Hand-over after the visit to the joinery wholesaler

Their customers are small joinery, pattern and school workshops that trim end grain, outside curves, mitres and bevels. They want a bench disc sander for 15 inch self-adhesive paper, 1,500 a year. The dealer price should be near $750, so it must cost about $380 to make.

**Cutting.** The paper is rated to 40 m/s and cuts poorly below 25 m/s. The machine must keep its rated speed against 40 N of drag at 150 mm radius. Supply is 240 V, 60 Hz, from a NEMA 6-15 socket.

**Work support.** The table must be at least 400 mm wide and 200 mm deep, and no more than 350 mm above the bench. It tilts from level to 45 degrees down and must not slip with 150 N on its front edge. The gap to the paper may not exceed 2 mm at any angle. Customers own mitre gauges with 3/4 x 3/8 inch bars and want to use them; ours must turn at least 45 degrees each way.

**Place.** Each machine gets 600 mm of bench width and 650 mm of depth, not counting hose and cord. Two people carry it, so 60 kg at most.

**Dust and safety.** The workshops have 4 inch extraction hoses. A 12 mm test finger must not reach the disc below the table. Whatever covers the unused paper must take a 100 N push without touching it. The electrical parts need IP44.

**Upkeep.** Users change the paper themselves with ordinary spanners. They will accept undoing eight fasteners, but not taking the disc off its drive.

**Design reasoning**

**What the paper asks of the motor**

The 15 inch paper needs a 380 mm disc. A four-pole motor at 1,720 rpm gives a rim speed of π × 0.38 × 1,720 / 60 = 34 m/s, inside the 25 to 40 m/s window. Two poles at about 3,450 rpm would give 69 m/s, and six at about 1,140 rpm only 23 m/s.

The drag is 40 N × 0.15 m = 6 N m. A 1.1 kW motor gives 6.1 N m at this speed, which leaves nothing over. I take 1.5 kW: 1,500 / 180 rad/s = 8.3 N m, and design the drive for 10 N m.

**Disc straight on the shaft**

A belt drive would let me place the motor anywhere, but the ratio would be 1:1. It would add two pulleys, a shaft, bearings and a guard, and the $380 can't carry parts that change nothing. The disc therefore sits on the motor's 24 mm shaft with an 8 mm key. One M8 set screw bears on the key. The other has a cone point 2.5 mm deep in the shaft and stops the disc from creeping off.

The disc is grey iron: a 10 mm plate with a 160 mm collar and a 56 mm hub. Its mass is about 9 kg, which helps to hold speed when work touches it. At 34 m/s the stress at the bore is about 0.82 × 7,200 × 34² = 7 MPa, small for grey iron.

**Getting the disc high enough**

The motor's axis is 112 mm above its feet, but the disc's radius is 190 mm, so the motor needs a stand. A folded base with its deck at 35 mm and a 158 mm pedestal put the axis at 305 mm. That leaves 80 mm between disc and deck. The table's top is at 300 mm, almost level with the axis, so the whole descending quarter is usable.

Base and pedestal are 3 mm steel sheet, about 12 kg together. Cast iron with 8 mm walls would weigh about 30 kg and take the machine to about 70 kg. Sheet also needs no patterns.

**A table that keeps its gap**

With pivots under the middle of the table, the inner edge would move more than 35 mm from the paper at 45 degrees, and the user would have to reset the table each time. I put the pivots beside the inner edge, 7 mm behind the paper's face and 4 mm below the table's top. The gap is 1.0 mm when level and stays between 0.8 and 1.6 mm. The edge is undercut at 45 degrees to clear the disc.

The table is an aluminium extrusion, 468 x 249 mm. One die gives the 19.3 x 9.8 mm mitre slot, the grooves and the channels for M6 nuts, so nothing has to be milled. A table 350 mm deep would bring the machine to 654 mm, over the limit.

**Holding 150 N by friction**

On the front edge, 257 mm from the pivots, 150 N makes 38.6 N m. The weight of table and gauge adds about 5 N m. The locking studs run 127 mm from the pivots, so they must hold about 340 N. A hand force of 50 N on a 92 mm lever gives 4.6 N m, and an M8 thread turns that into about 4.6 / (0.2 × 0.008) = 2,900 N. At a friction coefficient of 0.15, one face holds 430 N. One lever is enough; there are two.

Each stud passes through a curved slot in a 3 mm steel trunnion. The slot's ends stop the table 45 degrees down and 2 degrees above level, so it can always be set square.

**One lift to reach the paper**

A table on its own brackets would stand in front of the paper. I hang it on the disc cover instead, so that cover, guard and table, about 10 kg, lift off together by a handle. The cover's back has a slot that is open at the bottom and passes over the hub. The legs stand 7 mm outside the disc's edge and the feet 3 mm.

Two M8 bolts through ears on the motor place the cover, and one through a wide hole in each foot holds it down. Two M6 bolts free the dust hood, which tips forward on three tongues. That makes six bolts.

The cover's rim is 5 mm steel, because it takes the table's load and the M5 threads. A 3 mm guard plate covers the rising quarter, 4 mm in front of the paper. A rolled lip holds it to the rim with three M5 screws.

The handle is there for the cover, but someone will lift the whole machine by it, and that weighs 520 N. Handle, screws and cover must therefore hold twice as much, 1,040 N. The hand pulls 40 mm behind the cover, which makes 41.6 N m and tips the handle on the upper edge of its feet, 16 mm from the screws. Each M6 screw takes 41.6 / 0.016 / 2 = 1,300 N, well below the 6 kN it can bear. The screws sit 10 mm outside the grip's posts, so each foot, 32 mm wide, bends with 13 N m. At 5 mm thick it would see 98 MPa, about what damp glass-filled nylon breaks at. The handle is therefore cast aluminium with 4 mm walls and 7 mm feet, which see 50 MPa. The cover's 3 mm back would see 41,600 / (168 × 3² / 6) = 165 MPa if the whole handle bore on it, and its steel yields at 235 MPa. But only the two feet touch it, about 33 mm each, and over these alone the sum gives 420 MPa. The back needs a stiffening plate there, which isn't in the model yet.

**Closing the disc below the table**

The disc throws dust down through the table gap into a 1.5 mm sheet hood. A 100 mm spigot on its right side takes the hose. The hood's front leans back 30 degrees to stay under the tilted table. An apron welded to the hood closes the disc up to the table and out to the cover's legs. A bead under the table's edge narrows the last opening to 10.8 mm when level and 11.3 mm at 2 degrees up.

**Mitre gauge**

The bar is a 19 x 9.5 mm bright flat with 0.3 mm of side play. The head is cast aluminium with its fence and sole milled. It turns 60 degrees each way, and a knob clamps it.

**Processes for 1,500 a year**

- Sheet parts are laser cut, folded, rolled or welded as each needs, and powder coated; the two pointers are zinc plated and the spigot is spun. Each keeps to one thickness, with holes clear of the bends or drilled after folding.
- The disc is sand cast and machined on both sides and round the rim, so that it runs true.
- The table, mitre head, switch box, lid and handle repay their tools. The moulded parts need draft and even walls.
- Motor, switch, boot, gland, cord, levers, knob, fasteners and paper are bought.

The box is flame-retardant ABS with a rubber gasket to the motor and a foam one under the lid. Toothed washers bite through the paint to earth the frame.

**Order of assembly**

1. Weld and coat the sheet parts.
2. Fit table, levers, guard and handle to the cover.
3. Bolt the pedestal to the base and the motor to the pedestal.
4. Fit and wire the switch box, then close its lid.
5. Slide on the disc, lock both screws and stick on the paper.
6. Hook in the hood and bolt it down.
7. Lower the cover; bolt it to the ears first, then through its feet.
8. Lay in the mitre gauge, set the gap and square the table. Test earth, insulation and running.

**Check against the brief**

- Rim speed: met, 34 m/s.
- Drag: met, 8.3 N m against 6.
- Supply: met, with a 240 V, 60 Hz motor and a 6-15 plug.
- Table: met, 468 x 249 mm, 300 mm above the bench.
- Tilt: met, level to 45 degrees down. There is no stop at level itself.
- 150 N on the front edge: met by calculation.
- Gap: met, 1.6 mm at most.
- Mitre: met, 60 degrees each way; the slot takes the customers' bars.
- Bench space: met with the mitre gauge parked, about 520 mm wide over the levers and 553 mm deep. Met while sanding too: the slot lies 92 mm from the paper, so even at 60 degrees the gauge reaches bare paper only up to 92 × tan 60° = 159 mm right of the disc's centre. Its bar ends 173 mm further right and the left lever stands out 260 mm, together 592 mm. Pushed on to the right end of the table, the bar makes about 650 mm, but the guard covers the paper there and nothing can be sanded.
- Mass: met, about 53 kg.
- Hose: met, 100 mm spigot. The port behind it is only 82 mm, which costs some airflow.
- Test finger: missed. The opening of 11.3 mm at the worst setting stops the 12 mm shank, but the tapered tip goes in about 12 mm and the paper is at most 6 mm behind. Apron and bead must be redrawn to leave a narrower opening and still clear the tilted table.
- 100 N on the guard: to be tested.
- IP44: the motor is bought to it; the switch box is to be tested.
- Paper change: met, six bolts, and the disc stays on. The table must be checked for gap and square afterwards.
- Cost: not costed. Direct drive, folded base and extruded table serve it, but the whole machine must be priced against the $380 before release.

The handle and its screws hold twice the machine's weight by calculation, the cover's back not until it is stiffened. All this is still to be tested, and two people should carry the machine by its base.

Two more needs are missed. The model has neither cure yet, and both must be made before release. There is no brake, so the disc coasts down from about 2.4 kJ (½ × 0.15 kg m² × 180²). The motor needs an electronic brake. Its module has to be matched to the capacitor motor, and its stopping time and the heat in the windings tested. There is no no-volt release, so after a power cut the machine restarts if the switch was left on. A magnetic switch with no-volt release must replace the toggle. It has to be chosen together with the brake; it may need a larger box, and with the brake it eats into the $380.

design.py (build123d, millimetres) builds the pieces and their assembly, and ends with product, the parts list, where each made piece names the folder of its shop programs. Its other words: bodies: what moves as one, the first standing still; joins: how the copies of a body hold; joints: a tree, each at 0 in the pose drawn; after: joints that move first; holds_by: the pair that keeps a setting, or hand, or load; lifts_off: kept on by its weight, or free to be pulled out; stops: copies that meet at the end of a range; cables: drawn only; order: each copy with the way it comes from, and how far; show: about six seconds of the product at work; comes_out: pulls right out; bends: pressed aside as the other moves; carries: the load of its use; yearly: how many are made in a year; spec: the ratings, loads, sizes and flows of such a product. Part 1 of 2:

FILE: design.py
"""Bench disc sander for 15 inch paper: direct drive, tilting table, mitre gauge and dust hood.

The abrasive's face lies at x = 0 and looks toward +x; the operator's left is -y.
"""
from math import atan2, cos, degrees, dist, radians, sin, tan

from build123d import *


PLATE, PLATE_R = 3, 3  # base and pedestal: sheet, inner bend radius
SHEET, SHEET_R = 1.5, 1.5  # hood, apron and gauge pointer
CORNER_GAP = 0.5  # between two folded walls
CLEAR = {4: 4.5, 5: 5.5, 6: 6.6, 8: 9}  # clearance holes
WASHER_T, CAST_DRAFT = 1.6, 2
TOOTHED = {4: (8, 0.5), 5: (10, 0.6), 6: (11, 0.7), 8: (15, 0.8)}  # DIN 6797 A: outside, thickness
WELD_NUT = {6: (11, 5, 8), 8: (14, 6.5, 10.5)}  # DIN 929: across flats, height, pilot hole

# Base
BASE_REAR, BASE_FRONT, BASE_HALF, BASE_CORNER = -272, 203, 245, 8
DECK, DECK_HALF = 35, 216
BASE_SECTION = [(DECK_HALF - PLATE / 2, DECK - PLATE / 2), (DECK_HALF - PLATE / 2, PLATE / 2), (BASE_HALF, PLATE / 2)]
BENCH_HOLE, BENCH_INSET, BENCH_Y = 9, 40, 231
BENCH_HOLES = [(x, s * BENCH_Y) for x in (BASE_REAR + BENCH_INSET, BASE_FRONT - BENCH_INSET) for s in (-1, 1)]

# Motor, from the face of its front shield: a sander's type, with a short shaft and two ears
MOTOR_X, MOTOR_H, MOTOR_R, MOTOR_L = -35, 112, 111, 268
SHIELD_T, EAR_T, EAR_W, EAR_Y = 12, 5, 38, 124  # two ears hold the disc cover
SHIELD_BEVEL = (3.5, 9)  # leads the cover down past the shield and its ears
FRAME_R, FIN_R, FINS, FINNED_L = 98, 108, 48, 170
MOTOR_FOOT_T, MOTOR_FOOT_X, MOTOR_FOOT_Y, MOTOR_HOLE = 10, (-35, -149), 95, 10  # holes spaced as IEC 112S, 114 x 190
MOTOR_FEET = [(x, s * MOTOR_FOOT_Y) for x in MOTOR_FOOT_X for s in (-1, 1)]
SHAFT_D, SHOULDER_X, SHAFT_L = 24, 2, 30
KEY_W, KEY_H, KEY_L, KEY_SEAT, KEYWAY = 8, 7, 25, 4, 3.3  # DIN 6885 key and keyways
CAPACITOR, CAPACITOR_X, CAPACITOR_TOP, CAPACITOR_LEAN = (112, 76), -109, 154, 28
CAPACITOR_SEAM, CAPACITOR_LUG_X = -68, 48

# Pedestal, from the deck
PEDESTAL_REAR, PEDESTAL_FRONT, PEDESTAL_H = -270, -37, 158
PEDESTAL_SECTION = [(129, PEDESTAL_H - PLATE / 2), (171, PLATE / 2), (201, PLATE / 2)]
PEDESTAL_BOLTS = [(x, s * 189) for x in (-253, -64) for s in (-1, 1)]
SIDE_HOLE, SIDE_HOLE_X, SIDE_HOLE_DOWN = 6, -166, 103  # in the left wall, measured down its slope
AXIS = DECK + PEDESTAL_H + MOTOR_H

# Disc, from its face backward
DISC_D, PAPER_T, DISC_T = 380, 1, 10
HUB_D, HUB_L, HUB_FILLET, BORE_CHAMFER = 56, 32, 3, 1
COLLAR_D, COLLAR_L = 160, 15  # stiffens the plate round the hub
SET_SCREW_Z, SET_SCREW_L, SET_SCREW_ANGLES = 23, 10, (0, 120)  # one on the key, one in the shaft
DIMPLE = 2.5  # the second screw's cone sits so deep in the shaft and keeps the disc on

# Disc cover, from the disc's centre
RIM_R, RIM_T, RIM_FRONT = 202, 5, -2  # the abrasive stands proud of the rim
RIM_MID = RIM_R - RIM_T / 2
LEG_STEP, LEG_END = -187, -240  # between these the leg stands on the cover's back and braces it down to the foot
LEG_EDGE = [(RIM_FRONT, -22), (1, -25), (1, -146), (-14, LEG_STEP), (-28, LEG_END)]  # forward to the apron, then back from the hose
KEY_HOLE, KEY_HOLE_Z = 8, -5  # in the right leg, for the set screws' key
BACK_T, BACK_GAP, BACK_SLOT, BACK_MOUTH, BACK_BOTTOM = 3, 0.2, 60, (15, 30), DECK + 1.5 - AXIS
LEG_OUTLINE = [*LEG_EDGE, (MOTOR_X + BACK_T, LEG_END), (MOTOR_X + BACK_T, LEG_STEP), (MOTOR_X, LEG_STEP)]
FOOT_Y, FOOT_W, FOOT_L, FOOT_X, FOOT_HOLE = 202, 18, 25, -20, 11  # outside the disc's circle, so that the cover lifts straight off
FOOT_SECTION = [(DECK + 9 - AXIS, BACK_T / 2), (DECK + BACK_T / 2 - AXIS, BACK_T / 2), (DECK + BACK_T / 2 - AXIS, FOOT_L)]
FOOT_BOLTS = [(FOOT_X, s * FOOT_Y) for s in (-1, 1)]
GUARD_X, GUARD_T, GUARD_BOTTOM, LIP_W, LIP_T = 4, 3, -3, 26, 2
GUARD_SCREW_X, GUARD_SCREW_ANGLES = -13, (10, 45, 80)
HANDLE_Z, HANDLE_L, HANDLE_W, HANDLE_H, HANDLE_GRIP = 168, 168, 32, 47, 124
HANDLE_WALL, HANDLE_FOOT_T, HANDLE_SCREW_Y = 4, 7, 72  # holds twice the machine's weight

# Dust hood, from the deck
HOOD_X, HOOD_HALF, HOOD_LEAN, HOOD_REAR = 135, 175, 30, -30
HOOD_FOOT_Y, HOOD_FOOT_X, HOOD_FOOT_R = 201, 126, 22
HOOD_NOTCH = (-5, 190)  # room for the cover's foot
HOOD_BOLTS = [(6, s * 192) for s in (-1, 1)]
FLARE_Z, FLARE, FLARE_LEAD = 110, 14, (7, 16)  # the sides flare at 45 degrees toward the cover's legs
APRON_X, APRON_HALF, APRON_H, APRON_OPENING = 2.5, 198, 248.5, (336, 218)  # closes the disc up to the table
APRON_FRONT = APRON_X + SHEET
TONGUE_W, TONGUE_X, TONGUE_Y, TONGUE_DEPTH, TONGUE_ROOT = 24, 144, (-144, 0, 144), 8, 10
TONGUE_SLOT = (4.5, TONGUE_W + 2)
SPIGOT_D, SPIGOT_L, SPIGOT_T, SPIGOT_R = 100, 35, 1.2, 4  # takes a 4 inch hose
SPIGOT_AT, PORT_D = (44, 62), 82

# Table, from its top
TABLE_Z, TABLE_GAP, TABLE_FRONT, TABLE_HALF = 300, 1, 250, 234
TABLE_T, TABLE_WALL, TABLE_NOSE = 17, 4, 9
TABLE_LAND, TABLE_BEAD = 1, 2  # the undercut edge clears the disc when tilted; its bead keeps fingers out above the apron
TABLE_SET = 1.5  # slots set the gap either way
SLOT_X, SLOT_W, SLOT_D = 92, 19.3, 9.8  # for a 3/4 x 3/8 inch mitre bar
GROOVE_PITCH, GROOVE_R, GROOVE_DEPTH = 14, 2, 0.8
GROOVES = [SLOT_X + s * (20 + k * GROOVE_PITCH) for s, count in ((-1, 5), (1, 10)) for k in range(count)]
CHANNEL_X, CHANNEL_W, CHANNEL_LIP, TABLE_BOLT_Y = (37, 135, 219), 10.4, 3, 221  # channels for M6 nuts

# Trunnions, from the pivot
PIVOT_X, PIVOT_Z, PIVOT_D, PIVOT_EAR = -7, 296, 7, 6  # beside the table's edge: the gap stays under 1.6 at any tilt
TRUNNION_T, TRUNNION_R, TRUNNION_L, QUADRANT_R, QUADRANT = 3, 2, 248, 145, (-14, 60)
TRUNNION_ARM = [(140, -47), (214, -47), (TRUNNION_L, -34)]
TRUNNION_WAIST = [(108, -9), (120, QUADRANT[0])]  # radius and angle: the rear edge swells round the slot's end
FLANGE_START, FLANGE_TOP = PIVOT_EAR + TRUNNION_T + 1, TABLE_Z - TABLE_T - PIVOT_Z
WEB_TOP = FLANGE_TOP - TRUNNION_T - TRUNNION_R
CAP_Y = TABLE_HALF + TRUNNION_R + TRUNNION_T / 2 - RIM_R  # the upturned edge that closes the table's end
TRUNNION_SECTION = [(TRUNNION_T / 2, WEB_TOP - 10), (TRUNNION_T / 2, FLANGE_TOP - TRUNNION_T / 2), (CAP_Y, FLANGE_TOP - TRUNNION_T / 2), (CAP_Y, TABLE_Z - PIVOT_Z - 0.5)]
CAP_GAP = SLOT_W + 2 * TABLE_SET
TILT, TILT_UP = 45, 2  # the slots run past level, so that the table can be set square
LOCK_R, LOCK_ANGLE, LOCK_D = 127, -7, 8
LEVER_L, LEVER_HUB, LEVER_HH, LEVER_H, LEVER_SEAT, LEVER_STUD = 92, 25, 36, 54, 9, 16  # the 92 mm size, ordered with an M8 stud
LEVER_ANGLES = (12, 90)  # behind straight down when locked; the right one lies clear of the hose
POINTER_R, POINTER_ANGLE, POINTER_EYE = 161, -2.5, 12
TICK_STEP, TICK_DEPTH = 5, 0.5

# Mitre gauge, from its pivot on the table's top
GAUGE_Y, BAR_W, BAR_T, BAR_TAIL, BAR_L = -127, 19, 9.5, -107, 280
HEAD_R, HEAD_FLOOR, HEAD_RIM_H, HEAD_RIM_W, HEAD_STOCK = 80, 5, 20, 7, 1
FENCE_Y, FENCE_T, FENCE_H, FENCE_TOP = 5, 6, 54, 86
HEAD_RIB_T, HEAD_RIB_TOP, HEAD_RIBS = 7, 42, [(-22, 92), (-41, 66)]  # each cross rib's place and length
MITRE, KNOB_R, KNOB_D, KNOB_H, KNOB_STUD = 60, 64, 20, 42, 14
PIN_D, PIN_GRIP, PIN_L, PIN_UP, PIN_HOLE_DEPTH = 6, 0.02, 16, 7.5, 9
INDEX_W, INDEX_NOSE, INDEX_SCREW_Y = 12, 2, -96
INDEX_SECTION = [(INDEX_SCREW_Y - 6, SHEET / 2), (-83.5, SHEET / 2), (-83.5, HEAD_RIM_H + 1.5), (-75, HEAD_RIM_H + 1.5)]

# Switch box, from the middle of the joint with its lid
BOX_X, BOX_Z, PAD_Y = -117, 9, -112  # on the motor
BOX_W, BOX_H, BOX_R, BOX_D, LID_D, BOX_WALL, DRAFT = 80, 104, 10, 50, 8, 2.5, 1
BOX_POSTS, BOX_SCREWS, BOX_WINDOW, POST_R = (66, 90), (56, 44), (38, 48), 4
SWITCH_HOLE, GLAND_HOLE, FITTING_Z = 12.2, 20.5, 22
PAD_W, PAD_H, PAD_GASKET_T, PAD_JOINT = BOX_W - 6, BOX_H - 6, 1, 0.85  # rubber, free and squeezed
LID_GASKET_W, LID_GASKET_T, LID_JOINT = 4, 2, 1.4  # foam, free and squeezed
TERMINALS, EARTH_AT = [(-8, 10), (8, 10)], (-8, -13)
CORD_D, PLUG_AT, PLUG_ANGLE, PLUG_D, PLUG_L = 8, (-217, -290), 20, 28, 56

UP, DOWN = (Align.CENTER, Align.CENTER, Align.MIN), (Align.CENTER, Align.CENTER, Align.MAX)


def polar(r, angle):
    return r * cos(radians(angle)), r * sin(radians(angle))


def swung(r, angle):
    """A point on a trunnion: r from the pivot, angle forward of straight down."""
    return polar(r, angle - 90)


def toward(a, b, length):
    return tuple(p + (q - p) * length / dist(a, b) for p, q in zip(a, b))


def mirrored(half):
    return [(-u, v) for u, v in reversed(half)] + list(half)


def band(points, t, r):
    """The section of a bent sheet of thickness t and inner radius r, along its middle line."""
    with BuildSketch() as section:
        with BuildLine():
            FilletPolyline(*points, radius=r + t / 2)
        trace(line_width=t)
    return section.sketch


def arc_slot(r, start, sweep, width, stud):
    """A curved slot in which a stud travels through sweep degrees from end to end."""
    spare = degrees((width - stud) / 2 / r)
    with BuildSketch() as slot:
        SlotArc(Edge.make_circle(r, start_angle=start + spare, end_angle=start + sweep - spare), width)
    return slot.sketch


def v_ticks(r, ticks):
    """The V grooves of a round scale, which run in from radius r."""
    with BuildPart() as grooves:
        for angle, length, depth in ticks:
            with BuildSketch(Plane(polar(r, angle), x_dir=(0, 0, 1), z_dir=polar(-1, angle))):
                RegularPolygon(depth, 4)
            extrude(amount=length)
    return grooves.part


def tray_corner(section):
    """Of a tray's half section: the flat top's half width, where the side gets its full length, and the end wall's half outline."""
    (y0, z0), (y1, z1), _ = section
    slope = atan2(z0 - z1, y1 - y0)
    setback = (PLATE_R + PLATE / 2) * tan(slope / 2)
    levels = z0 - PLATE_R - 1.5 * PLATE, z1 - PLATE / 2 + CORNER_GAP
    wall = [(y0 + (z0 - z) / tan(slope) - (PLATE / 2 + CORNER_GAP) / sin(slope), z) for z in levels]
    return y0 - setback, toward(section[0], section[1], setback + PLATE), wall


def tray(section, rear, front):
    """An upturned folded tray: a top, two sides with outward feet, and two end walls between the sides."""
    flat, shoulder, wall = tray_corner(section)
    top, inset, ends = section[0][1], PLATE_R + PLATE, (rear + PLATE / 2, front - PLATE / 2)
    with BuildPart() as folded:
        with BuildSketch(Plane.YZ.offset(rear + inset)):
            add(band(mirrored(section), PLATE, PLATE_R))
        extrude(amount=front - rear - 2 * inset)
        with BuildSketch(Plane.YZ.offset(rear)):
            add(band([shoulder, *section[1:]], PLATE, PLATE_R))
            mirror(about=Plane.YZ)
        extrude(amount=front - rear)
        with BuildSketch(Plane.XZ):
            add(band([(ends[0], wall[0][1]), (ends[0], top), (ends[1], top), (ends[1], wall[0][1])], PLATE, PLATE_R))
        extrude(amount=flat - PLATE / 2, both=True)
        with BuildSketch(*[Plane.YZ.offset(x) for x in ends]):
            Polygon(*mirrored(wall)[::-1], align=None)
        extrude(amount=PLATE / 2, both=True)
    return folded.part


def deck_cutouts():
    with BuildSketch() as cutouts:
        with Locations(*PEDESTAL_BOLTS):
            Circle(WELD_NUT[8][2] / 2)
        with Locations(*HOOD_BOLTS):
            Circle(WELD_NUT[6][2] / 2)
        with Locations(*[(TONGUE_X - SHEET / 2, y) for y in TONGUE_Y]):
            Rectangle(*TONGUE_SLOT)
    return cutouts.sketch


def make_base():
    with BuildPart() as base:
        add(tray(BASE_SECTION, BASE_REAR, BASE_FRONT))
        corners = base.edges().filter_by(Axis.Z).group_by(Axis.Y)
        fillet(corners[0] + corners[-1], BASE_CORNER)
        with BuildSketch():
            add(deck_cutouts())
            with Locations(*BENCH_HOLES):
                Circle(BENCH_HOLE / 2)
            with Locations(*FOOT_BOLTS):
                Circle(WELD_NUT[8][2] / 2)
        extrude(amount=DECK, mode=Mode.SUBTRACT)
    return base.part


def make_pedestal():
    y, z = toward(*PEDESTAL_SECTION[:2], SIDE_HOLE_DOWN)
    (y0, z0), (y1, z1), _ = PEDESTAL_SECTION
    with BuildPart() as pedestal:
        add(tray(PEDESTAL_SECTION, PEDESTAL_REAR, PEDESTAL_FRONT))
        with Locations(*PEDESTAL_BOLTS):
            Hole(CLEAR[8] / 2)
        with Locations(*[(MOTOR_X + x, y) for x, y in MOTOR_FEET]):
            Hole(WELD_NUT[8][2] / 2)
        with Locations(Plane((SIDE_HOLE_X, -y, z), z_dir=(0, z1 - z0, y1 - y0))):
            Hole(SIDE_HOLE / 2, PLATE)
    return pedestal.part


def make_disc():
    """Machined on both sides, so that it runs true and in balance."""
    with BuildPart() as disc:
        with BuildSketch(Plane.XZ) as section:
            Polygon((0, 0), (DISC_D / 2, 0), (DISC_D / 2, DISC_T), (COLLAR_D / 2, DISC_T), (COLLAR_D / 2, COLLAR_L), (HUB_D / 2, COLLAR_L), (HUB_D / 2, HUB_L), (0, HUB_L), align=None)
            fillet([step.sort_by(Axis.Y)[0] for step in section.vertices().group_by(Axis.X)[1:3]], HUB_FILLET)
        revolve(axis=Axis.Z)
        with Locations((0, 0, HUB_L)):
            CounterSinkHole(SHAFT_D / 2, SHAFT_D / 2 + BORE_CHAMFER, counter_sink_angle=90)
        with BuildSketch():
            Rectangle(SHAFT_D / 2 + KEYWAY, KEY_W, align=(Align.MIN, Align.CENTER))
        extrude(amount=HUB_L, mode=Mode.SUBTRACT)
        with BuildSketch(*[Plane((0, 0, SET_SCREW_Z), z_dir=polar(1, a)) for a in SET_SCREW_ANGLES]):
            Circle(4)
        extrude(amount=HUB_D / 2 + 2, mode=Mode.SUBTRACT)
    return disc.part


def on_leg(r, angle):
    """x and z on a leg of the cover, for a point given from the table's pivot."""
    x, z = swung(r, angle)
    return PIVOT_X + x, PIVOT_Z - AXIS + z


def rim_taps():
    """The M5 holes of the rim, for guard, pointer and pivots: place on its outer face, outward direction."""
    taps = [((GUARD_SCREW_X, *polar(RIM_R, a)), (0, *polar(1, a))) for a in GUARD_SCREW_ANGLES]
    for (x, z), side in ((on_leg(POINTER_R, POINTER_ANGLE), -1), (on_leg(0, 0), -1), (on_leg(0, 0), 1)):
        taps.append(((x, side * RIM_R, z), (0, side, 0)))
    return taps


def make_cover_rim():
    with BuildPart() as rim:
        with BuildSketch(Plane.YZ.offset(MOTOR_X)):
            with BuildLine():
                CenterArc((0, 0), RIM_MID, 0, 180)
            trace(line_width=RIM_T)
        extrude(amount=RIM_FRONT - MOTOR_X, dir=(1, 0, 0))
        with BuildSketch(*[Plane.XZ.offset(s * RIM_MID) for s in (-1, 1)]):
            Polygon(*LEG_OUTLINE[::-1], (RIM_FRONT, 0), (MOTOR_X, 0), align=None)
            with Locations(on_leg(LOCK_R, LOCK_ANGLE)):
                Circle(WELD_NUT[8][2] / 2, mode=Mode.SUBTRACT)
        extrude(amount=RIM_T / 2, both=True)
        with Locations(Plane((-PAPER_T - SET_SCREW_Z, RIM_R, KEY_HOLE_Z), z_dir=(0, 1, 0))):
            Hole(KEY_HOLE / 2, RIM_T)
        with Locations(*[Plane(at, z_dir=way) for at, way in rim_taps()]):
            Hole(2.5, RIM_T + 1)
    return rim.part


def back_outline():
    """The cover's back, down to where its feet are bent forward."""
    r, root = RIM_R - RIM_T - BACK_GAP, FOOT_SECTION[0][0]
    inner, outer, step = FOOT_Y - FOOT_W / 2, FOOT_Y + FOOT_W / 2, LEG_STEP - CORNER_GAP
    with BuildSketch() as outline:
        with BuildLine():
            CenterArc((0, 0), r, 0, 180)
            Polyline(*mirrored([(inner - BACK_T, BACK_BOTTOM), (inner - BACK_T, root), (outer, root), (outer, root + 5), (RIM_R, LEG_END), (RIM_R, step), (r, step), (r, 0)]))
        make_face()
        with Locations(*mirrored([(inner - BACK_T / 2, root)])):
            Circle(BACK_T / 2, mode=Mode.SUBTRACT)  # bend reliefs
        with Locations((0, BACK_BOTTOM)):
            SlotCenterToCenter(-2 * BACK_BOTTOM, BACK_SLOT, rotation=90, mode=Mode.SUBTRACT)  # passes over the hub
        Polygon(*mirrored([(BACK_SLOT / 2, BACK_BOTTOM + BACK_MOUTH[1]), (BACK_SLOT / 2 + BACK_MOUTH[0], BACK_BOTTOM)])[::-1], align=None, mode=Mode.SUBTRACT)
        with Locations((-EAR_Y, 0), (EAR_Y, 0)):
            Circle(WELD_NUT[8][2] / 2, mode=Mode.SUBTRACT)
        with Locations((-HANDLE_SCREW_Y, HANDLE_Z), (HANDLE_SCREW_Y, HANDLE_Z)):
            Circle(WELD_NUT[6][2] / 2, mode=Mode.SUBTRACT)
    return outline.sketch


def make_cover_back():
    with BuildPart() as back:
        extrude(back_outline(), BACK_T, dir=(0, 0, 1))
        with BuildSketch(*[Plane.YZ.offset(y) for _, y in FOOT_BOLTS]):
            add(band(FOOT_SECTION, BACK_T, PLATE_R))
        extrude(amount=FOOT_W / 2, both=True)
        fillet(back.edges().filter_by(Axis.Y).group_by(Axis.Z)[-1], FOOT_W / 2 - 1)
        with Locations(*[Plane((y, DECK - AXIS, x - MOTOR_X), z_dir=(0, -1, 0)) for x, y in FOOT_BOLTS]):
            Hole(FOOT_HOLE / 2, BACK_T)  # wide, so that the feet follow where the motor holds the cover
    return back.part


def guard_outline():
    with BuildSketch() as outline:
        Circle(RIM_R + LIP_T)
        with Locations((0, GUARD_BOTTOM)):
            Rectangle(2 * RIM_R, 2 * RIM_R, align=Align.MIN, mode=Mode.INTERSECT)
        fillet(outline.vertices().sort_by_distance((0, 0, 0))[0], 6)
    return outline.sketch


def make_guard():
    with BuildPart() as guard:
        extrude(guard_outline(), GUARD_T, dir=(0, 0, 1))
    return guard.part


def make_guard_lip():
    with BuildPart() as lip:
        with BuildSketch():
            with BuildLine():
                CenterArc((0, 0), RIM_R + LIP_T / 2, 0, 90)
            trace(line_width=LIP_T)
        extrude(amount=LIP_W, dir=(0, 0, -1))
        with Locations(*[Plane((*polar(RIM_R, a), GUARD_SCREW_X - GUARD_X), z_dir=polar(1, a)) for a in GUARD_SCREW_ANGLES]):
            Hole(CLEAR[5] / 2, 2 * LIP_T)
    return lip.part

def handle_body(wall=0):
    """The outside of the handle; with a wall, the room inside its bridge."""
    half, top = HANDLE_GRIP / 2 - wall, HANDLE_H - wall
    with BuildPart() as body:
        with BuildSketch():
            SlotOverall(HANDLE_L, HANDLE_W - 2 * wall)
        extrude(amount=HANDLE_H + 1, taper=CAST_DRAFT)
        with BuildSketch(Plane.XZ) as side:
            Polygon(*mirrored([(half - 5, top), (half, 0)])[::-1], align=None)
            fillet(side.vertices().group_by(Axis.Y)[-1], 10 - wall)
            if not wall:
                Rectangle(HANDLE_L + 2, HANDLE_FOOT_T, align=(Align.CENTER, Align.MIN))
                fillet(side.vertices().group_by(Axis.Y)[1].sort_by(Axis.X)[1:3], 3)
        extrude(amount=HANDLE_W, both=True, mode=Mode.INTERSECT)
        fillet(body.edges().filter_by(Axis.Y, reverse=True).filter_by_position(Axis.Z, HANDLE_FOOT_T - 1, HANDLE_H + 1), 1 if wall else 2.5)
    return body.part


def make_handle():
    with BuildPart() as handle:
        add(handle_body())
        add(handle_body(HANDLE_WALL), mode=Mode.SUBTRACT)
        with BuildSketch(Plane.XZ) as fingers:
            Trapezoid(HANDLE_GRIP - 22, HANDLE_H - 13, 82, align=(Align.CENTER, Align.MIN))
            fillet(fingers.vertices().group_by(Axis.Y)[-1], 10)
        extrude(amount=HANDLE_W, both=True, mode=Mode.SUBTRACT)
        with GridLocations(2 * HANDLE_SCREW_Y, 0, 2, 1):
            Hole(CLEAR[6] / 2)
    return handle.part


def on_hood(up, depth=0):
    """x and z of a point that lies up the hood's slope from the deck, and depth behind its outer face."""
    a = radians(HOOD_LEAN)
    return HOOD_X - up * sin(a) - depth * cos(a), up * cos(a) - depth * sin(a)


HOOD_BEND = SHEET + SHEET_R
HOOD_TOP = (on_hood(0, SHEET)[0] - APRON_FRONT) / sin(radians(HOOD_LEAN))

HOOD_SLOPE = (3, 7, HOOD_TOP - 9, HOOD_TOP)  # up the slope: lower edge, start and end of the side bends, top edge
FLARE_SECTION = [(HOOD_HALF - SHEET / 2, FLARE_Z - HOOD_BEND), (HOOD_HALF - SHEET / 2, FLARE_Z), (HOOD_HALF - SHEET / 2 + FLARE, FLARE_Z + FLARE)]
FLARE_FRONT = APRON_X - CORNER_GAP
HOOD_FOOT_SECTION = [(HOOD_HALF - SHEET / 2, HOOD_BEND + 1), (HOOD_HALF - SHEET / 2, SHEET / 2), (HOOD_FOOT_Y, SHEET / 2)]
TONGUE_SECTION = [on_hood(TONGUE_ROOT, SHEET / 2), on_hood(SHEET / 2 * tan(radians(45 + HOOD_LEAN / 2)), SHEET / 2), (TONGUE_X, SHEET / 2), (TONGUE_X, -TONGUE_DEPTH)]


def hood_side(port):
    low, top = on_hood(HOOD_SLOPE[1], HOOD_BEND), on_hood(HOOD_SLOPE[2], HOOD_BEND)
    root, shoulder = FLARE_SECTION[0][1], top[1] - (top[0] - APRON_FRONT) * tan(radians(HOOD_LEAN))
    with BuildSketch() as side:
        Polygon((HOOD_REAR, HOOD_BEND), (HOOD_FOOT_X, HOOD_BEND), (HOOD_FOOT_X, low[1]), low, top, (APRON_FRONT, shoulder), (APRON_FRONT, root), (HOOD_REAR, root), align=None)
        if port:
            with Locations(SPIGOT_AT):
                Circle(PORT_D / 2, mode=Mode.SUBTRACT)
    return side.sketch


def make_hood():
    edge, start, end, top = HOOD_SLOPE
    flare = Plane((HOOD_REAR, *FLARE_SECTION[-1]), x_dir=(1, 0, 0), z_dir=(0, 1, -1))
    slope = Plane((HOOD_X, 0, 0), x_dir=(0, 1, 0), z_dir=(-sin(radians(HOOD_LEAN)), 0, cos(radians(HOOD_LEAN))))
    with BuildPart() as hood:
        with BuildSketch(Plane.YZ.offset(HOOD_REAR)):
            add(band(HOOD_FOOT_SECTION, SHEET, SHEET_R))
        extrude(amount=HOOD_FOOT_X - HOOD_REAR)
        fillet(hood.edges().filter_by(Axis.Z).group_by(Axis.X)[-1].sort_by(Axis.Y)[-1], HOOD_FOOT_R)
        with Locations(HOOD_NOTCH):
            Box(HOOD_X, HOOD_X, SHEET, align=(Align.MAX, Align.MIN, Align.MIN), mode=Mode.SUBTRACT)
        with BuildSketch(Plane.YZ.offset(HOOD_REAR)):
            add(band(FLARE_SECTION, SHEET, SHEET_R))
        extrude(amount=FLARE_FRONT - HOOD_REAR)
        with BuildSketch(flare):  # leads the cover's back down behind it
            Polygon((0, 0), (FLARE_LEAD[0], 0), (0, FLARE_LEAD[1]), align=None)
        extrude(amount=SHEET, both=True, mode=Mode.SUBTRACT)
        mirror(about=Plane.XZ)
        with Locations(*HOOD_BOLTS):
            Hole(CLEAR[6] / 2)
        for side in (-1, 1):
            with BuildSketch(Plane.XZ.offset(-side * HOOD_HALF)):
                add(hood_side(port=side > 0))
            extrude(amount=SHEET, dir=(0, -side, 0))
        with BuildSketch(slope.offset(start)):
            add(band(mirrored([(HOOD_HALF - SHEET / 2, SHEET / 2), (HOOD_HALF - SHEET / 2, HOOD_BEND + 1)]), SHEET, SHEET_R))
        extrude(amount=end - start, dir=slope.z_dir)
        with BuildSketch(slope.offset(edge)):
            Rectangle(2 * (HOOD_HALF - HOOD_BEND - SHEET), SHEET, align=(Align.CENTER, Align.MIN))
        extrude(amount=top - edge)
        with BuildSketch(*[Plane.XZ.offset(y) for y in TONGUE_Y]):
            add(band(TONGUE_SECTION, SHEET, SHEET_R))
        extrude(amount=TONGUE_W / 2, both=True)
    return hood.part


def apron_outline():
    with BuildSketch() as outline:
        Polygon(*mirrored([(HOOD_HALF, FLARE_Z - 2), (APRON_HALF, FLARE_Z - 2 + APRON_HALF - HOOD_HALF), (APRON_HALF, APRON_H)]), align=None)
        Rectangle(*APRON_OPENING, align=(Align.CENTER, Align.MIN), mode=Mode.SUBTRACT)
        fillet(outline.vertices(), 2)
    return outline.sketch


def make_apron():
    with BuildPart() as apron:
        extrude(apron_outline(), SHEET, dir=(0, 0, 1))
    return apron.part


def make_spigot():
    r = (SPIGOT_D - SPIGOT_T) / 2
    with BuildPart() as spigot:
        with BuildSketch(Plane.XZ):
            add(band([(PORT_D / 2, SPIGOT_T / 2), (r, SPIGOT_T / 2), (r, SPIGOT_L)], SPIGOT_T, SPIGOT_R))
        revolve(axis=Axis.Z)
    return spigot.part


def table_section():
    hanging = (Align.CENTER, Align.MAX)
    with BuildSketch() as section:
        with Locations((TABLE_FRONT, 0)):
            Rectangle(TABLE_FRONT - TABLE_GAP, TABLE_WALL, align=Align.MAX)
            Rectangle(TABLE_WALL, TABLE_NOSE, align=Align.MAX)
        chamfer(section.vertices().sort_by_distance((TABLE_GAP, -TABLE_WALL, 0))[0], TABLE_WALL - TABLE_LAND)
        with Locations((TABLE_GAP + TABLE_WALL - TABLE_LAND + TABLE_BEAD, -TABLE_WALL)):
            RegularPolygon(TABLE_BEAD, 4)
        with Locations((SLOT_X, 0)):
            Rectangle(SLOT_W + 2 * TABLE_WALL, SLOT_D + TABLE_WALL, align=hanging)
            Rectangle(SLOT_W, SLOT_D, align=hanging, mode=Mode.SUBTRACT)
        with Locations(*[(x, -TABLE_WALL) for x in CHANNEL_X]):
            Rectangle(CHANNEL_W + 2 * TABLE_WALL, TABLE_T - TABLE_WALL, align=hanging)
            Rectangle(CHANNEL_W, TABLE_T - TABLE_WALL - CHANNEL_LIP, align=hanging, mode=Mode.SUBTRACT)
            Rectangle(CLEAR[6], TABLE_T, align=hanging, mode=Mode.SUBTRACT)
        fillet(section.vertices(), 0.4)
        with Locations(*[(x, GROOVE_R - GROOVE_DEPTH) for x in GROOVES]):
            Circle(GROOVE_R, mode=Mode.SUBTRACT)
    return section.sketch


def make_table():
    with BuildPart() as table:
        with BuildSketch(Plane.XZ):
            add(table_section())
        extrude(amount=TABLE_HALF, both=True)
    return table.part


def trunnion_web():
    rear, front = (swung(QUADRANT_R, a) for a in QUADRANT)
    relief = WEB_TOP - TRUNNION_T
    with BuildSketch() as web:
        with BuildLine():
            RadiusArc(rear, front, -QUADRANT_R)
            FilletPolyline(front, *TRUNNION_ARM, (TRUNNION_L, WEB_TOP), radius=[50, 60, 6])
            Polyline((TRUNNION_L, WEB_TOP), (FLANGE_START, WEB_TOP), (FLANGE_START, relief), (PIVOT_EAR, relief), (PIVOT_EAR, 0))
            CenterArc((0, 0), PIVOT_EAR, 0, 180)
            FilletPolyline((-PIVOT_EAR, 0), *[swung(r, a) for r, a in TRUNNION_WAIST], rear, radius=10)
        make_face()
        fillet(web.vertices().sort_by(Axis.X)[0], 6)
        add(arc_slot(LOCK_R, LOCK_ANGLE - TILT_UP - 90, TILT_UP + TILT, CLEAR[8], LOCK_D), mode=Mode.SUBTRACT)
    return web.sketch


def tilt_ticks():
    """Angle, length and depth of each V tick of the tilt scale. They are filled with white paint."""
    return [(POINTER_ANGLE + a - 90, 5 if a % 15 else 9, TICK_DEPTH) for a in range(0, TILT + 1, TICK_STEP)]


def make_trunnion(side):
    """The trunnion on the left (-1), which carries the scale, or on the right (1)."""
    with BuildPart() as trunnion:
        with BuildSketch(Plane.YZ.offset(FLANGE_START)):
            add(band(TRUNNION_SECTION, TRUNNION_T, TRUNNION_R))
        extrude(amount=TRUNNION_L - FLANGE_START)
        with BuildSketch(Plane.XZ):
            add(trunnion_web())
        extrude(amount=TRUNNION_T, dir=(0, 1, 0))
        with Locations(Plane.XZ):
            Hole((PIVOT_D + 0.1) / 2)
        with BuildSketch():
            with Locations(*[(x - PIVOT_X, TABLE_BOLT_Y - RIM_R) for x in CHANNEL_X]):
                SlotCenterToCenter(2 * TABLE_SET, CLEAR[6])
        extrude(amount=WEB_TOP, mode=Mode.SUBTRACT)
        with Locations((SLOT_X - PIVOT_X, CAP_Y, 0)):
            Box(CAP_GAP, 3 * TRUNNION_T + 2 * TRUNNION_R, 3 * TABLE_T, mode=Mode.SUBTRACT)  # lets the mitre bar through
        if side < 0:
            mirror(about=Plane.XZ, mode=Mode.REPLACE)
            add(Plane.XZ.offset(TRUNNION_T) * v_ticks(QUADRANT_R, tilt_ticks()), mode=Mode.SUBTRACT)
    return trunnion.part


def pointer_outline():
    with BuildSketch() as outline:
        Circle(POINTER_EYE / 2)
        Polygon((-4, 0), (4, 0), (4, 9), (0, POINTER_R - QUADRANT_R - 0.5), (-4, 9), align=None)
        Circle(CLEAR[5] / 2, mode=Mode.SUBTRACT)
    return outline.sketch


def make_tilt_pointer():
    with BuildPart() as pointer:
        extrude(pointer_outline(), TRUNNION_T, dir=(0, 0, 1))
    return pointer.part


def head_ribs():
    """A spine behind the fence, with cross ribs for the fingers."""
    with BuildPart() as ribs:
        with BuildSketch(Plane.XY.offset(HEAD_FLOOR)) as plan:
            with Locations((0, HEAD_RIBS[-1][0])):
                Rectangle(HEAD_RIB_T, FENCE_Y - HEAD_RIBS[-1][0], align=(Align.CENTER, Align.MIN))
            for y, length in HEAD_RIBS:
                with Locations((0, y)):
                    SlotOverall(length, HEAD_RIB_T)
            fillet(plan.vertices().filter_by_position(Axis.X, -HEAD_RIB_T, HEAD_RIB_T).filter_by_position(Axis.Y, -HEAD_R, 0), 2.5)
        extrude(amount=FENCE_H - HEAD_FLOOR, taper=CAST_DRAFT)
        with BuildSketch(Plane.XZ):
            Polygon(*mirrored([(HEAD_RIB_TOP / 2, FENCE_H), (HEAD_RIBS[0][1] / 2 + 3, HEAD_FLOOR)])[::-1], align=None)
        extrude(amount=HEAD_R, both=True, mode=Mode.INTERSECT)
    return ribs.part


def head_casting():
    """The mitre head as cast, with stock on its sole and on the face of its fence."""
    lean, back = tan(radians(CAST_DRAFT)), FENCE_Y - FENCE_T
    with BuildPart() as casting:
        with BuildSketch(Plane.XY.offset(-HEAD_STOCK)):
            Circle(HEAD_R)
            split(bisect_by=Plane.XZ)
            Rectangle(2 * HEAD_R, FENCE_Y + HEAD_STOCK + FENCE_H * lean, align=(Align.CENTER, Align.MIN))
        extrude(amount=FENCE_H + HEAD_STOCK, taper=CAST_DRAFT)
        with BuildSketch(Plane.YZ):
            Polygon((-HEAD_R, HEAD_RIM_H), (back, HEAD_RIM_H), (back + (FENCE_H - HEAD_RIM_H) * lean, FENCE_H), (-HEAD_R, FENCE_H), align=None)
        extrude(amount=HEAD_R, both=True, mode=Mode.SUBTRACT)
        with BuildSketch(Plane.XZ):  # the fence's sloping shoulders
            Polygon((HEAD_R, HEAD_RIM_H), (HEAD_R, FENCE_H), (FENCE_TOP / 2, FENCE_H), (HEAD_R - 2, HEAD_RIM_H), align=None)
            mirror(about=Plane.YZ)
        extrude(amount=HEAD_R, both=True, mode=Mode.SUBTRACT)
        with BuildSketch(Plane.XY.offset(HEAD_RIM_H)) as pocket:
            Circle(HEAD_R - HEAD_RIM_W)
            split(bisect_by=Plane.XZ.offset(-back))
            Circle(PIN_D + 1, mode=Mode.SUBTRACT)  # boss of the pivot
            fillet(pocket.vertices(), 4)
        extrude(amount=HEAD_FLOOR - HEAD_RIM_H, taper=CAST_DRAFT, mode=Mode.SUBTRACT)
        add(head_ribs())
        fillet(casting.edges().filter_by_position(Axis.Z, HEAD_FLOOR - 0.1, HEAD_FLOOR + 0.1), 2)
    return casting.part


def mitre_ticks():
    """Angle, length and depth of each V tick across the head's rim."""
    return [(a - 90, HEAD_RIM_W + 1, 0.3 if a % 15 else 0.6) for a in range(-MITRE, MITRE + 1, TICK_STEP)]


def make_mitre_head():
    with BuildPart() as head:
        add(head_casting())
        split(bisect_by=Plane.XY)
        split(bisect_by=Plane.XZ.offset(-FENCE_Y))
        extrude(arc_slot(KNOB_R, -90 - MITRE, 2 * MITRE, CLEAR[6], 6), HEAD_RIM_H, dir=(0, 0, 1), mode=Mode.SUBTRACT)
        Cylinder((PIN_D + 0.1) / 2, PIN_HOLE_DEPTH, align=UP, mode=Mode.SUBTRACT)
        add(Pos(0, 0, HEAD_RIM_H) * v_ticks(HEAD_R, mitre_ticks()), mode=Mode.SUBTRACT)
    return head.part


def make_mitre_bar():
    with BuildPart() as bar:
        with Locations((0, BAR_TAIL)):
            Box(BAR_W, BAR_L, BAR_T, align=(Align.CENTER, Align.MIN, Align.MAX))
        for y, d in ((0, PIN_D - PIN_GRIP), (-KNOB_R, 6), (INDEX_SCREW_Y, 4)):
            with Locations((0, y)):
                Hole(d / 2)
    return bar.part


def make_mitre_pointer():
    tip = INDEX_SECTION[-1][0]
    with BuildPart() as pointer:
        with BuildSketch(Plane.YZ):
            add(band(INDEX_SECTION, SHEET, SHEET_R))
        extrude(amount=INDEX_W / 2, both=True)
        with BuildSketch():
            Polygon((0, tip), (INDEX_W / 2, tip - INDEX_NOSE), (INDEX_W / 2, tip), align=None)
            mirror(about=Plane.YZ)
            with Locations((0, INDEX_SCREW_Y)):
                Circle(CLEAR[4] / 2)
        extrude(amount=FENCE_H, dir=(0, 0, 1), mode=Mode.SUBTRACT)
    return pointer.part


def box_body(depth):
    """The outside of the switch box or of its lid."""
    with BuildPart() as body:
        with BuildSketch():
            RectangleRounded(BOX_W, BOX_H, BOX_R)
        extrude(amount=depth, taper=DRAFT)
        fillet(body.edges().group_by(Axis.Z)[-1], BOX_WALL)
    return body.part


def box_outside():
    with BuildPart() as outside:
        add(box_body(BOX_D))
        with BuildSketch(Plane.XY.offset(BOX_D)):  # the posts are cored from behind
            with GridLocations(*BOX_POSTS, 2, 2):
                Circle(2.6)
        extrude(amount=17 - BOX_D, taper=DRAFT, mode=Mode.SUBTRACT)
    return outside.part


def box_room(depth):
    with BuildPart() as room:
        with BuildSketch():
            RectangleRounded(BOX_W - 2 * BOX_WALL, BOX_H - 2 * BOX_WALL, BOX_R - BOX_WALL)
        extrude(amount=depth - BOX_WALL, taper=DRAFT)
        with BuildSketch():
            with GridLocations(*BOX_POSTS, 2, 2):
                Circle(POST_R)
        extrude(amount=depth, taper=-DRAFT, mode=Mode.SUBTRACT)
        fillet(room.edges(Select.NEW).filter_by_position(Axis.Z, 1, depth - BOX_WALL - 1), 0.7)  # where the posts meet the wall
        fillet(room.edges().group_by(Axis.Z)[-1], 0.6)
    return room.part


def box_wall(side):
    """The seat of the switch (side 1) or of the gland (-1) on the outside of the box's drafted wall."""
    return Plane((0, side * (BOX_H / 2 - FITTING_Z * tan(radians(DRAFT))), FITTING_Z), x_dir=(1, 0, 0), z_dir=(0, side, tan(radians(DRAFT))))


def box_moulding():
    with BuildPart() as box:
        add(box_outside())
        add(box_room(BOX_D), mode=Mode.SUBTRACT)
        with BuildSketch(Plane.XY.offset(BOX_D)):
            RectangleRounded(*BOX_WINDOW, 4)
            with GridLocations(*BOX_SCREWS, 2, 2):
                Circle(CLEAR[4] / 2)
        extrude(amount=-BOX_WALL, mode=Mode.SUBTRACT)
        with GridLocations(*BOX_POSTS, 2, 2):
            Cone(1.45, 1.3, 14, align=UP, mode=Mode.SUBTRACT)  # pilots of the lid's screws
    return box.part


def make_switch_box():
    with BuildPart() as box:
        add(box_moulding())
        for side, d in ((1, SWITCH_HOLE), (-1, GLAND_HOLE)):
            with Locations(box_wall(side)):
                Hole(d / 2, 2 * BOX_WALL)
    return box.part


def lid_outside():
    with BuildPart() as outside:
        add(box_body(LID_D))
        with Locations((-6, 30, LID_D)):
            Box(32, 16, 0.8, mode=Mode.SUBTRACT)  # field for the rating label
    return outside.part


def make_box_lid():
    with BuildPart() as lid:
        add(lid_outside())
        add(box_room(LID_D), mode=Mode.SUBTRACT)
        with GridLocations(*BOX_POSTS, 2, 2):
            Cone(2.1, 1.95, LID_D, align=UP, mode=Mode.SUBTRACT)
    return lid.part


def pad_gasket_outline():
    with BuildSketch() as outline:
        RectangleRounded(PAD_W, PAD_H, BOX_R)
        RectangleRounded(*BOX_WINDOW, 4, mode=Mode.SUBTRACT)
        with GridLocations(*BOX_SCREWS, 2, 2):
            Circle(CLEAR[4] / 2, mode=Mode.SUBTRACT)
    return outline.sketch


def make_pad_gasket():
    with BuildPart() as gasket:
        extrude(pad_gasket_outline(), PAD_GASKET_T)
    return gasket.part


def lid_gasket_outline():
    with BuildSketch() as outline:
        RectangleRounded(BOX_W, BOX_H, BOX_R)
        RectangleRounded(BOX_W - 2 * LID_GASKET_W, BOX_H - 2 * LID_GASKET_W, BOX_R - LID_GASKET_W, mode=Mode.SUBTRACT)
        with GridLocations(*BOX_POSTS, 2, 2):
            Circle(POST_R + 1.5)
            Circle(2, mode=Mode.SUBTRACT)
    return outline.sketch


def make_lid_gasket():
    with BuildPart() as gasket:
        extrude(lid_gasket_outline(), LID_GASKET_T)
    return gasket.part


# Bought units

PAD = Plane((BOX_X, PAD_Y, BOX_Z), x_dir=(1, 0, 0), z_dir=(0, -1, 0))  # the motor's terminal pad
PAD_TAPS, PAD_TAP_DEPTH = [EARTH_AT] + [(i * BOX_SCREWS[0] / 2, j * BOX_SCREWS[1] / 2) for i in (-1, 1) for j in (-1, 1)], 11


def make_motor():
    with BuildPart() as frame:
        with BuildSketch(Plane.YZ.offset(-SHIELD_T)):
            Circle(FRAME_R)
            with PolarLocations(FIN_R - 7, FINS * 3 // 4 - 3, start_angle=-30, angular_range=240, endpoint=True):
                Rectangle(14, 3.5)
        extrude(amount=SHIELD_T - FINNED_L)
        with BuildSketch(Plane.YZ.offset(MOTOR_FOOT_X[0] + 15)):
            Polygon((50, -MOTOR_H), (MOTOR_FOOT_Y + 17, -MOTOR_H), (MOTOR_FOOT_Y + 17, MOTOR_FOOT_T - MOTOR_H), (72, MOTOR_FOOT_T - MOTOR_H), (72, -60), (50, -60), align=None)
            mirror(about=Plane.YZ)
        extrude(amount=MOTOR_FOOT_X[1] - MOTOR_FOOT_X[0] - 30, dir=(1, 0, 0))
        with Locations(*[(x, y, -MOTOR_H) for x, y in MOTOR_FEET]):
            Hole(MOTOR_HOLE / 2, MOTOR_FOOT_T)
        with BuildSketch(PAD):
            RectangleRounded(PAD_W, PAD_H, BOX_R)
        extrude(amount=-40)
        with Locations(PAD):
            with Locations(*PAD_TAPS):
                Hole(2, PAD_TAP_DEPTH)
        with Locations(Plane.YZ):
            Hole(15.1)
    return frame.part


def make_motor_shield():
    depth, width = SHIELD_BEVEL
    with BuildPart() as shield:
        with BuildSketch():
            Polygon((0, 0), (0, MOTOR_R - width), (-depth, MOTOR_R), (-SHIELD_T, MOTOR_R), (-SHIELD_T, 0), align=None)
        revolve(axis=Axis.X)
        for x, across in ((0, EAR_W - 2 * width), (-depth, EAR_W), (-EAR_T, EAR_W)):
            with BuildSketch(Plane.YZ.offset(x)):
                SlotCenterToCenter(2 * EAR_Y, across)
        loft(ruled=True)
        with Locations(Plane.YZ):
            Hole(15.1)
            with GridLocations(2 * EAR_Y, 0, 2, 1):
                Hole(MOTOR_HOLE / 2)
    return shield.part

def make_motor_cowl():
    with BuildPart() as cowl:
        with BuildSketch():
            add(band([(4 - FINNED_L, MOTOR_R - 1.5), (1.5 - MOTOR_L, MOTOR_R - 1.5), (1.5 - MOTOR_L, 0)], 3, 12))
        revolve(axis=Axis.X)
        with BuildSketch(Plane.YZ.offset(-MOTOR_L)):  # air grille
            for r in range(84, 20, -12):
                Circle(r + 3)
                Circle(r - 3, mode=Mode.SUBTRACT)
            with PolarLocations(0, 3):
                Rectangle(2 * MOTOR_R, 8, mode=Mode.SUBTRACT)
        extrude(amount=3, mode=Mode.SUBTRACT)
    return cowl.part


def make_motor_capacitor():
    with BuildPart() as cover:
        with Locations((CAPACITOR_X, 0, CAPACITOR_TOP)):
            Box(*CAPACITOR, 60, align=DOWN)
        fillet(cover.edges().filter_by(Axis.X).group_by(Axis.Z)[-1], 22)
        fillet([e for end in cover.faces().filter_by(Axis.X) for e in end.edges().sort_by(Axis.Z)[1:]], 8)
        seam = section(section_by=Plane.YZ.offset(CAPACITOR_SEAM), mode=Mode.PRIVATE)  # of the end cap
        extrude(seam - offset(seam, -1, mode=Mode.PRIVATE), 1, mode=Mode.SUBTRACT)
        with Locations(*[(CAPACITOR_X + i * CAPACITOR_LUG_X, j * CAPACITOR[1] / 2, FIN_R - 12) for i in (-1, 1) for j in (-1, 1)]):
            Box(12, 20, 12, align=UP)
        with Locations(*[(CAPACITOR_X + i * CAPACITOR_LUG_X, j * (CAPACITOR[1] / 2 + 5), FIN_R) for i in (-1, 1) for j in (-1, 1)]):
            Cylinder(4, 3, align=UP)  # heads of its screws
        with Locations(Plane((CAPACITOR_X, CAPACITOR[1] / 2, FIN_R + 12), z_dir=(0, 1, 0))):
            Cylinder(5, 6, align=UP)  # reset button of the thermal cut-out
        with Locations(Plane.YZ):
            Hole(FIN_R + 0.01, MOTOR_L)
    return cover.part

def make_motor_shaft():
    with BuildPart() as shaft:
        with Locations(Plane.YZ.offset(SHOULDER_X)):
            Cylinder(SHAFT_D / 2, SHAFT_L, align=UP)
            Cylinder(15, MOTOR_L - 30, align=DOWN)
        chamfer(shaft.edges().group_by(Axis.X)[-1], BORE_CHAMFER)
        way = Vector(0, *polar(1, 90 - SET_SCREW_ANGLES[1]))
        with Locations(Plane(way * (SHAFT_D / 2 - DIMPLE) + (-MOTOR_X - PAPER_T - SET_SCREW_Z, 0, 0), z_dir=way)):
            Cone(1, 4, 3, align=UP, mode=Mode.SUBTRACT)
        with BuildSketch(Plane.XY.offset(SHAFT_D / 2 - KEY_SEAT)):
            with Locations((SHOULDER_X + SHAFT_L / 2, 0)):
                SlotOverall(KEY_L, KEY_W)
        extrude(amount=KEY_H, mode=Mode.SUBTRACT)
        with BuildSketch(Plane.YZ.offset(-FINNED_L - 20)):  # cooling fan
            with PolarLocations(50, 7):
                Rectangle(80, 3)
        extrude(amount=-35)
    return shaft.part


def make_motor_terminals():
    with BuildPart() as terminals:
        with Locations(*TERMINALS):
            Cylinder(3.5, 3, align=UP)
            Cylinder(2, 8, align=UP)
    return terminals.part


def make_motor_board():
    with BuildPart() as board:
        with Locations((0, TERMINALS[0][1])):
            Box(32, 16, 6, align=UP)
    return board.part


def make_key():
    with BuildPart() as key:
        with BuildSketch():
            SlotOverall(KEY_L, KEY_W)
        extrude(amount=KEY_H)
    return key.part


def make_abrasive():
    with BuildPart() as abrasive:
        Cylinder(DISC_D / 2, PAPER_T, align=DOWN)
    return abrasive.part


def make_lever():
    with BuildPart() as lever:
        for x, z, w, h in ((0, LEVER_HH - 11, 8, 6), (0.3 * LEVER_L, LEVER_HH - 4, 7, 5.5), (LEVER_L, LEVER_H - 5, 7, 4.5)):
            with BuildSketch(Plane.YZ.offset(x)):
                with Locations((0, z)):
                    Ellipse(w, h)
        loft()
        fillet(lever.edges().group_by(Axis.X)[-1], 2)
        with Locations((0, 0, LEVER_SEAT)):
            Cone(LEVER_HUB / 2, LEVER_HUB / 2 - 1.5, LEVER_HH - LEVER_SEAT, align=UP)
        fillet(lever.edges().filter_by(GeomType.CIRCLE).group_by(Axis.Z)[-1], 2)
        Cylinder(8, LEVER_SEAT, align=UP)
        Cylinder(LOCK_D / 2, LEVER_STUD, align=DOWN)
        with Locations((0, 0, LEVER_HH)):
            Hole(5.5, 1.5)  # over the screw and spring that let the handle be reset
    return lever.part


def make_knob():
    with BuildPart() as knob:
        with BuildSketch(Plane.XZ):
            Polygon((0, 0), (7, 0), (8, KNOB_H - 14), (KNOB_D / 2, KNOB_H - 12), (KNOB_D / 2, KNOB_H - 1.5), (KNOB_D / 2 - 1.5, KNOB_H), (0, KNOB_H), align=None)
        revolve(axis=Axis.Z)
        with PolarLocations(KNOB_D / 2 + 0.4, 12):
            Cylinder(1.2, KNOB_H, align=UP, mode=Mode.SUBTRACT)
        Cylinder(3, KNOB_STUD, align=DOWN)
    return knob.part


SWITCH_PIVOT, SWITCH_THROW, SWITCH_TAGS = 8, 26, [(x, y) for x in (-9.5, 0) for y in (-5.25, 5.25)]
TOGGLE_OFF = Pos(0, 0, SWITCH_PIVOT) * Rot(0, -SWITCH_THROW / 2, 0)


def make_switch():
    with BuildPart() as switch:
        Box(29, 19, 20, align=DOWN)
        Cylinder(6, 12, align=UP)
        with Locations((0, 0, SWITCH_PIVOT - 4.5)):
            Cylinder(4.35, 12, align=UP, mode=Mode.SUBTRACT)
    return switch.part


def make_switch_tags():
    with BuildPart() as tags:
        with Locations(*[(x, y, -20) for x, y in SWITCH_TAGS]):
            Box(0.8, 6.3, 8, align=DOWN)
    return tags.part


def make_switch_toggle():
    with BuildPart() as toggle:
        Sphere(4.3)
        Cone(2, 3.5, 20, align=UP)
        with Locations((0, 0, 20)):
            Sphere(3.5)
    return toggle.part


def make_switch_boot():
    with BuildPart() as boot:  # from the panel; it seals round the toggle's neck
        with BuildSketch(Plane.XZ):
            Polygon((0, -0.2), (10, -0.2), (10, 5), (8, 7), (8, 11), (4, 16), (0, 16), align=None)
        revolve(axis=Axis.Z)
        with BuildSketch(Plane.XY.offset(-1)):
            RegularPolygon(7, 6, major_radius=False)
        extrude(amount=3.5, mode=Mode.SUBTRACT)
        Cylinder(6, 11, align=UP, mode=Mode.SUBTRACT)
        add(Pos(0, 0, -BOX_WALL) * TOGGLE_OFF * make_switch_toggle(), mode=Mode.SUBTRACT)
    return boot.part


def make_gland():
    with BuildPart() as gland:
        Cylinder(11.5, 27, align=UP)
        fillet(gland.edges().group_by(Axis.Z)[-1], 5)
        for z, height in ((0, 6.5), (7.5, 10)):
            with BuildSketch(Plane.XY.offset(z)):
                RegularPolygon(12, 6, major_radius=False)
            extrude(amount=height)
        Cylinder(10.2, 9, align=DOWN)  # PG13.5
        Hole(CORD_D / 2)
    return gland.part


def make_earth_lug():
    with BuildPart() as lug:
        Cylinder(4.25, 0.8, align=UP)
        Box(9, 3.4, 0.8, align=(Align.MIN, Align.CENTER, Align.MIN))
        with Locations(Plane((7, 0, 2), z_dir=(1, 0, 0))):
            Cylinder(2, 5, align=UP)
        Hole(2.15)
    return lug.part


def make_plug():
    with BuildPart() as plug:
        with BuildSketch(Plane.XZ):
            Polygon((0, 0), (PLUG_D / 2, 0), (PLUG_D / 2, 16), (11, 28), (7, 31), (9, 34), (6, PLUG_L), (0, PLUG_L), align=None)
        revolve(axis=Axis.Z)
        with Locations(*[(0, 0, z) for z in range(37, PLUG_L - 7, 4)]):
            Torus(9.2, 1.6, mode=Mode.SUBTRACT)  # ribs of the bend relief
    return plug.part


def make_plug_pins():
    with BuildPart() as pins:  # NEMA 6-15P: two blades in line and an earth pin
        with Locations((-8.7, -3), (8.7, -3)):
            Box(6.35, 1.5, 17, align=DOWN)
        with Locations((0, 7.5)):
            Cylinder(2.4, 21, align=DOWN)
    return pins.part


# Standard fasteners

HEXAGON = {6: (10, 4, 5.2), 8: (13, 5.3, 6.8)}  # across flats, height of head, height of nut
PAN_HEAD = {3.5: (6.6, 2.9), 4: (8, 3.1), 5: (9.5, 3.7), 6: (12, 4.6)}


def make_nut(d, flats, height):
    with BuildPart() as nut:
        with BuildSketch():
            RegularPolygon(flats / 2, 6, major_radius=False)
            Circle(d / 2, mode=Mode.SUBTRACT)
        extrude(amount=height)
    return nut.part


def make_bolt(d, length):
    with BuildPart() as bolt:
        with BuildSketch():
            RegularPolygon(HEXAGON[d][0] / 2, 6, major_radius=False)
        extrude(amount=HEXAGON[d][1])
        Cylinder(d / 2, length, align=DOWN)
    return bolt.part


def make_washer(d):
    with BuildPart() as washer:
        Cylinder(d, WASHER_T, align=UP)
        Hole(d / 2 + 0.2)
    return washer.part


def make_toothed_washer(d):
    across, thickness = TOOTHED[d]
    with BuildPart() as washer:  # pressed flat
        Cylinder(across / 2, thickness, align=UP)
        with PolarLocations(across / 2, 8):
            Box(across / 4, across / 7, 2, mode=Mode.SUBTRACT)
        Hole(d / 2 + 0.15)
    return washer.part


def make_screw(d, length):
    across, height = PAN_HEAD[d]
    with BuildPart() as screw:
        Cylinder(across / 2, height, align=UP)
        fillet(screw.edges().group_by(Axis.Z)[-1], height / 2)
        with Locations((0, 0, height)):
            for turn in (0, 90):
                Box(d, d / 5, height, rotation=(0, 0, turn), mode=Mode.SUBTRACT)
        Cylinder(d / 2, length, align=DOWN)
    return screw.part


def make_set_screw(cone=False):
    with BuildPart() as screw:
        Cylinder(4, SET_SCREW_L, align=DOWN)
        if cone:
            chamfer(screw.edges().group_by(Axis.Z)[0], 3)
        with BuildSketch():
            RegularPolygon(2, 6, major_radius=False)
        extrude(amount=-4, mode=Mode.SUBTRACT)
    return screw.part


def make_pivot_screw():
    with BuildPart() as screw:  # DIN 923 M5 x 4
        Cylinder(2.5, 7, align=DOWN)
        Cylinder(PIVOT_D / 2, 4, align=UP)
        with Locations((0, 0, 4)):
            Cylinder(5.5, 2.7, align=UP)
        with Locations((0, 0, 6.7)):
            Box(11, 1.2, 2.6, mode=Mode.SUBTRACT)
    return screw.part


def make_pin():
    with BuildPart() as pin:
        Cylinder(PIN_D / 2, PIN_L, align=UP)
        chamfer(pin.edges().filter_by(GeomType.CIRCLE), 0.6)
    return pin.part


def seat(at, way=(0, 0, 1)):
    return Plane(at, z_dir=way).location


def over(places, height=WASHER_T):
    return [place * Pos(0, 0, height) for place in places]


SIDES = (-1, 1)
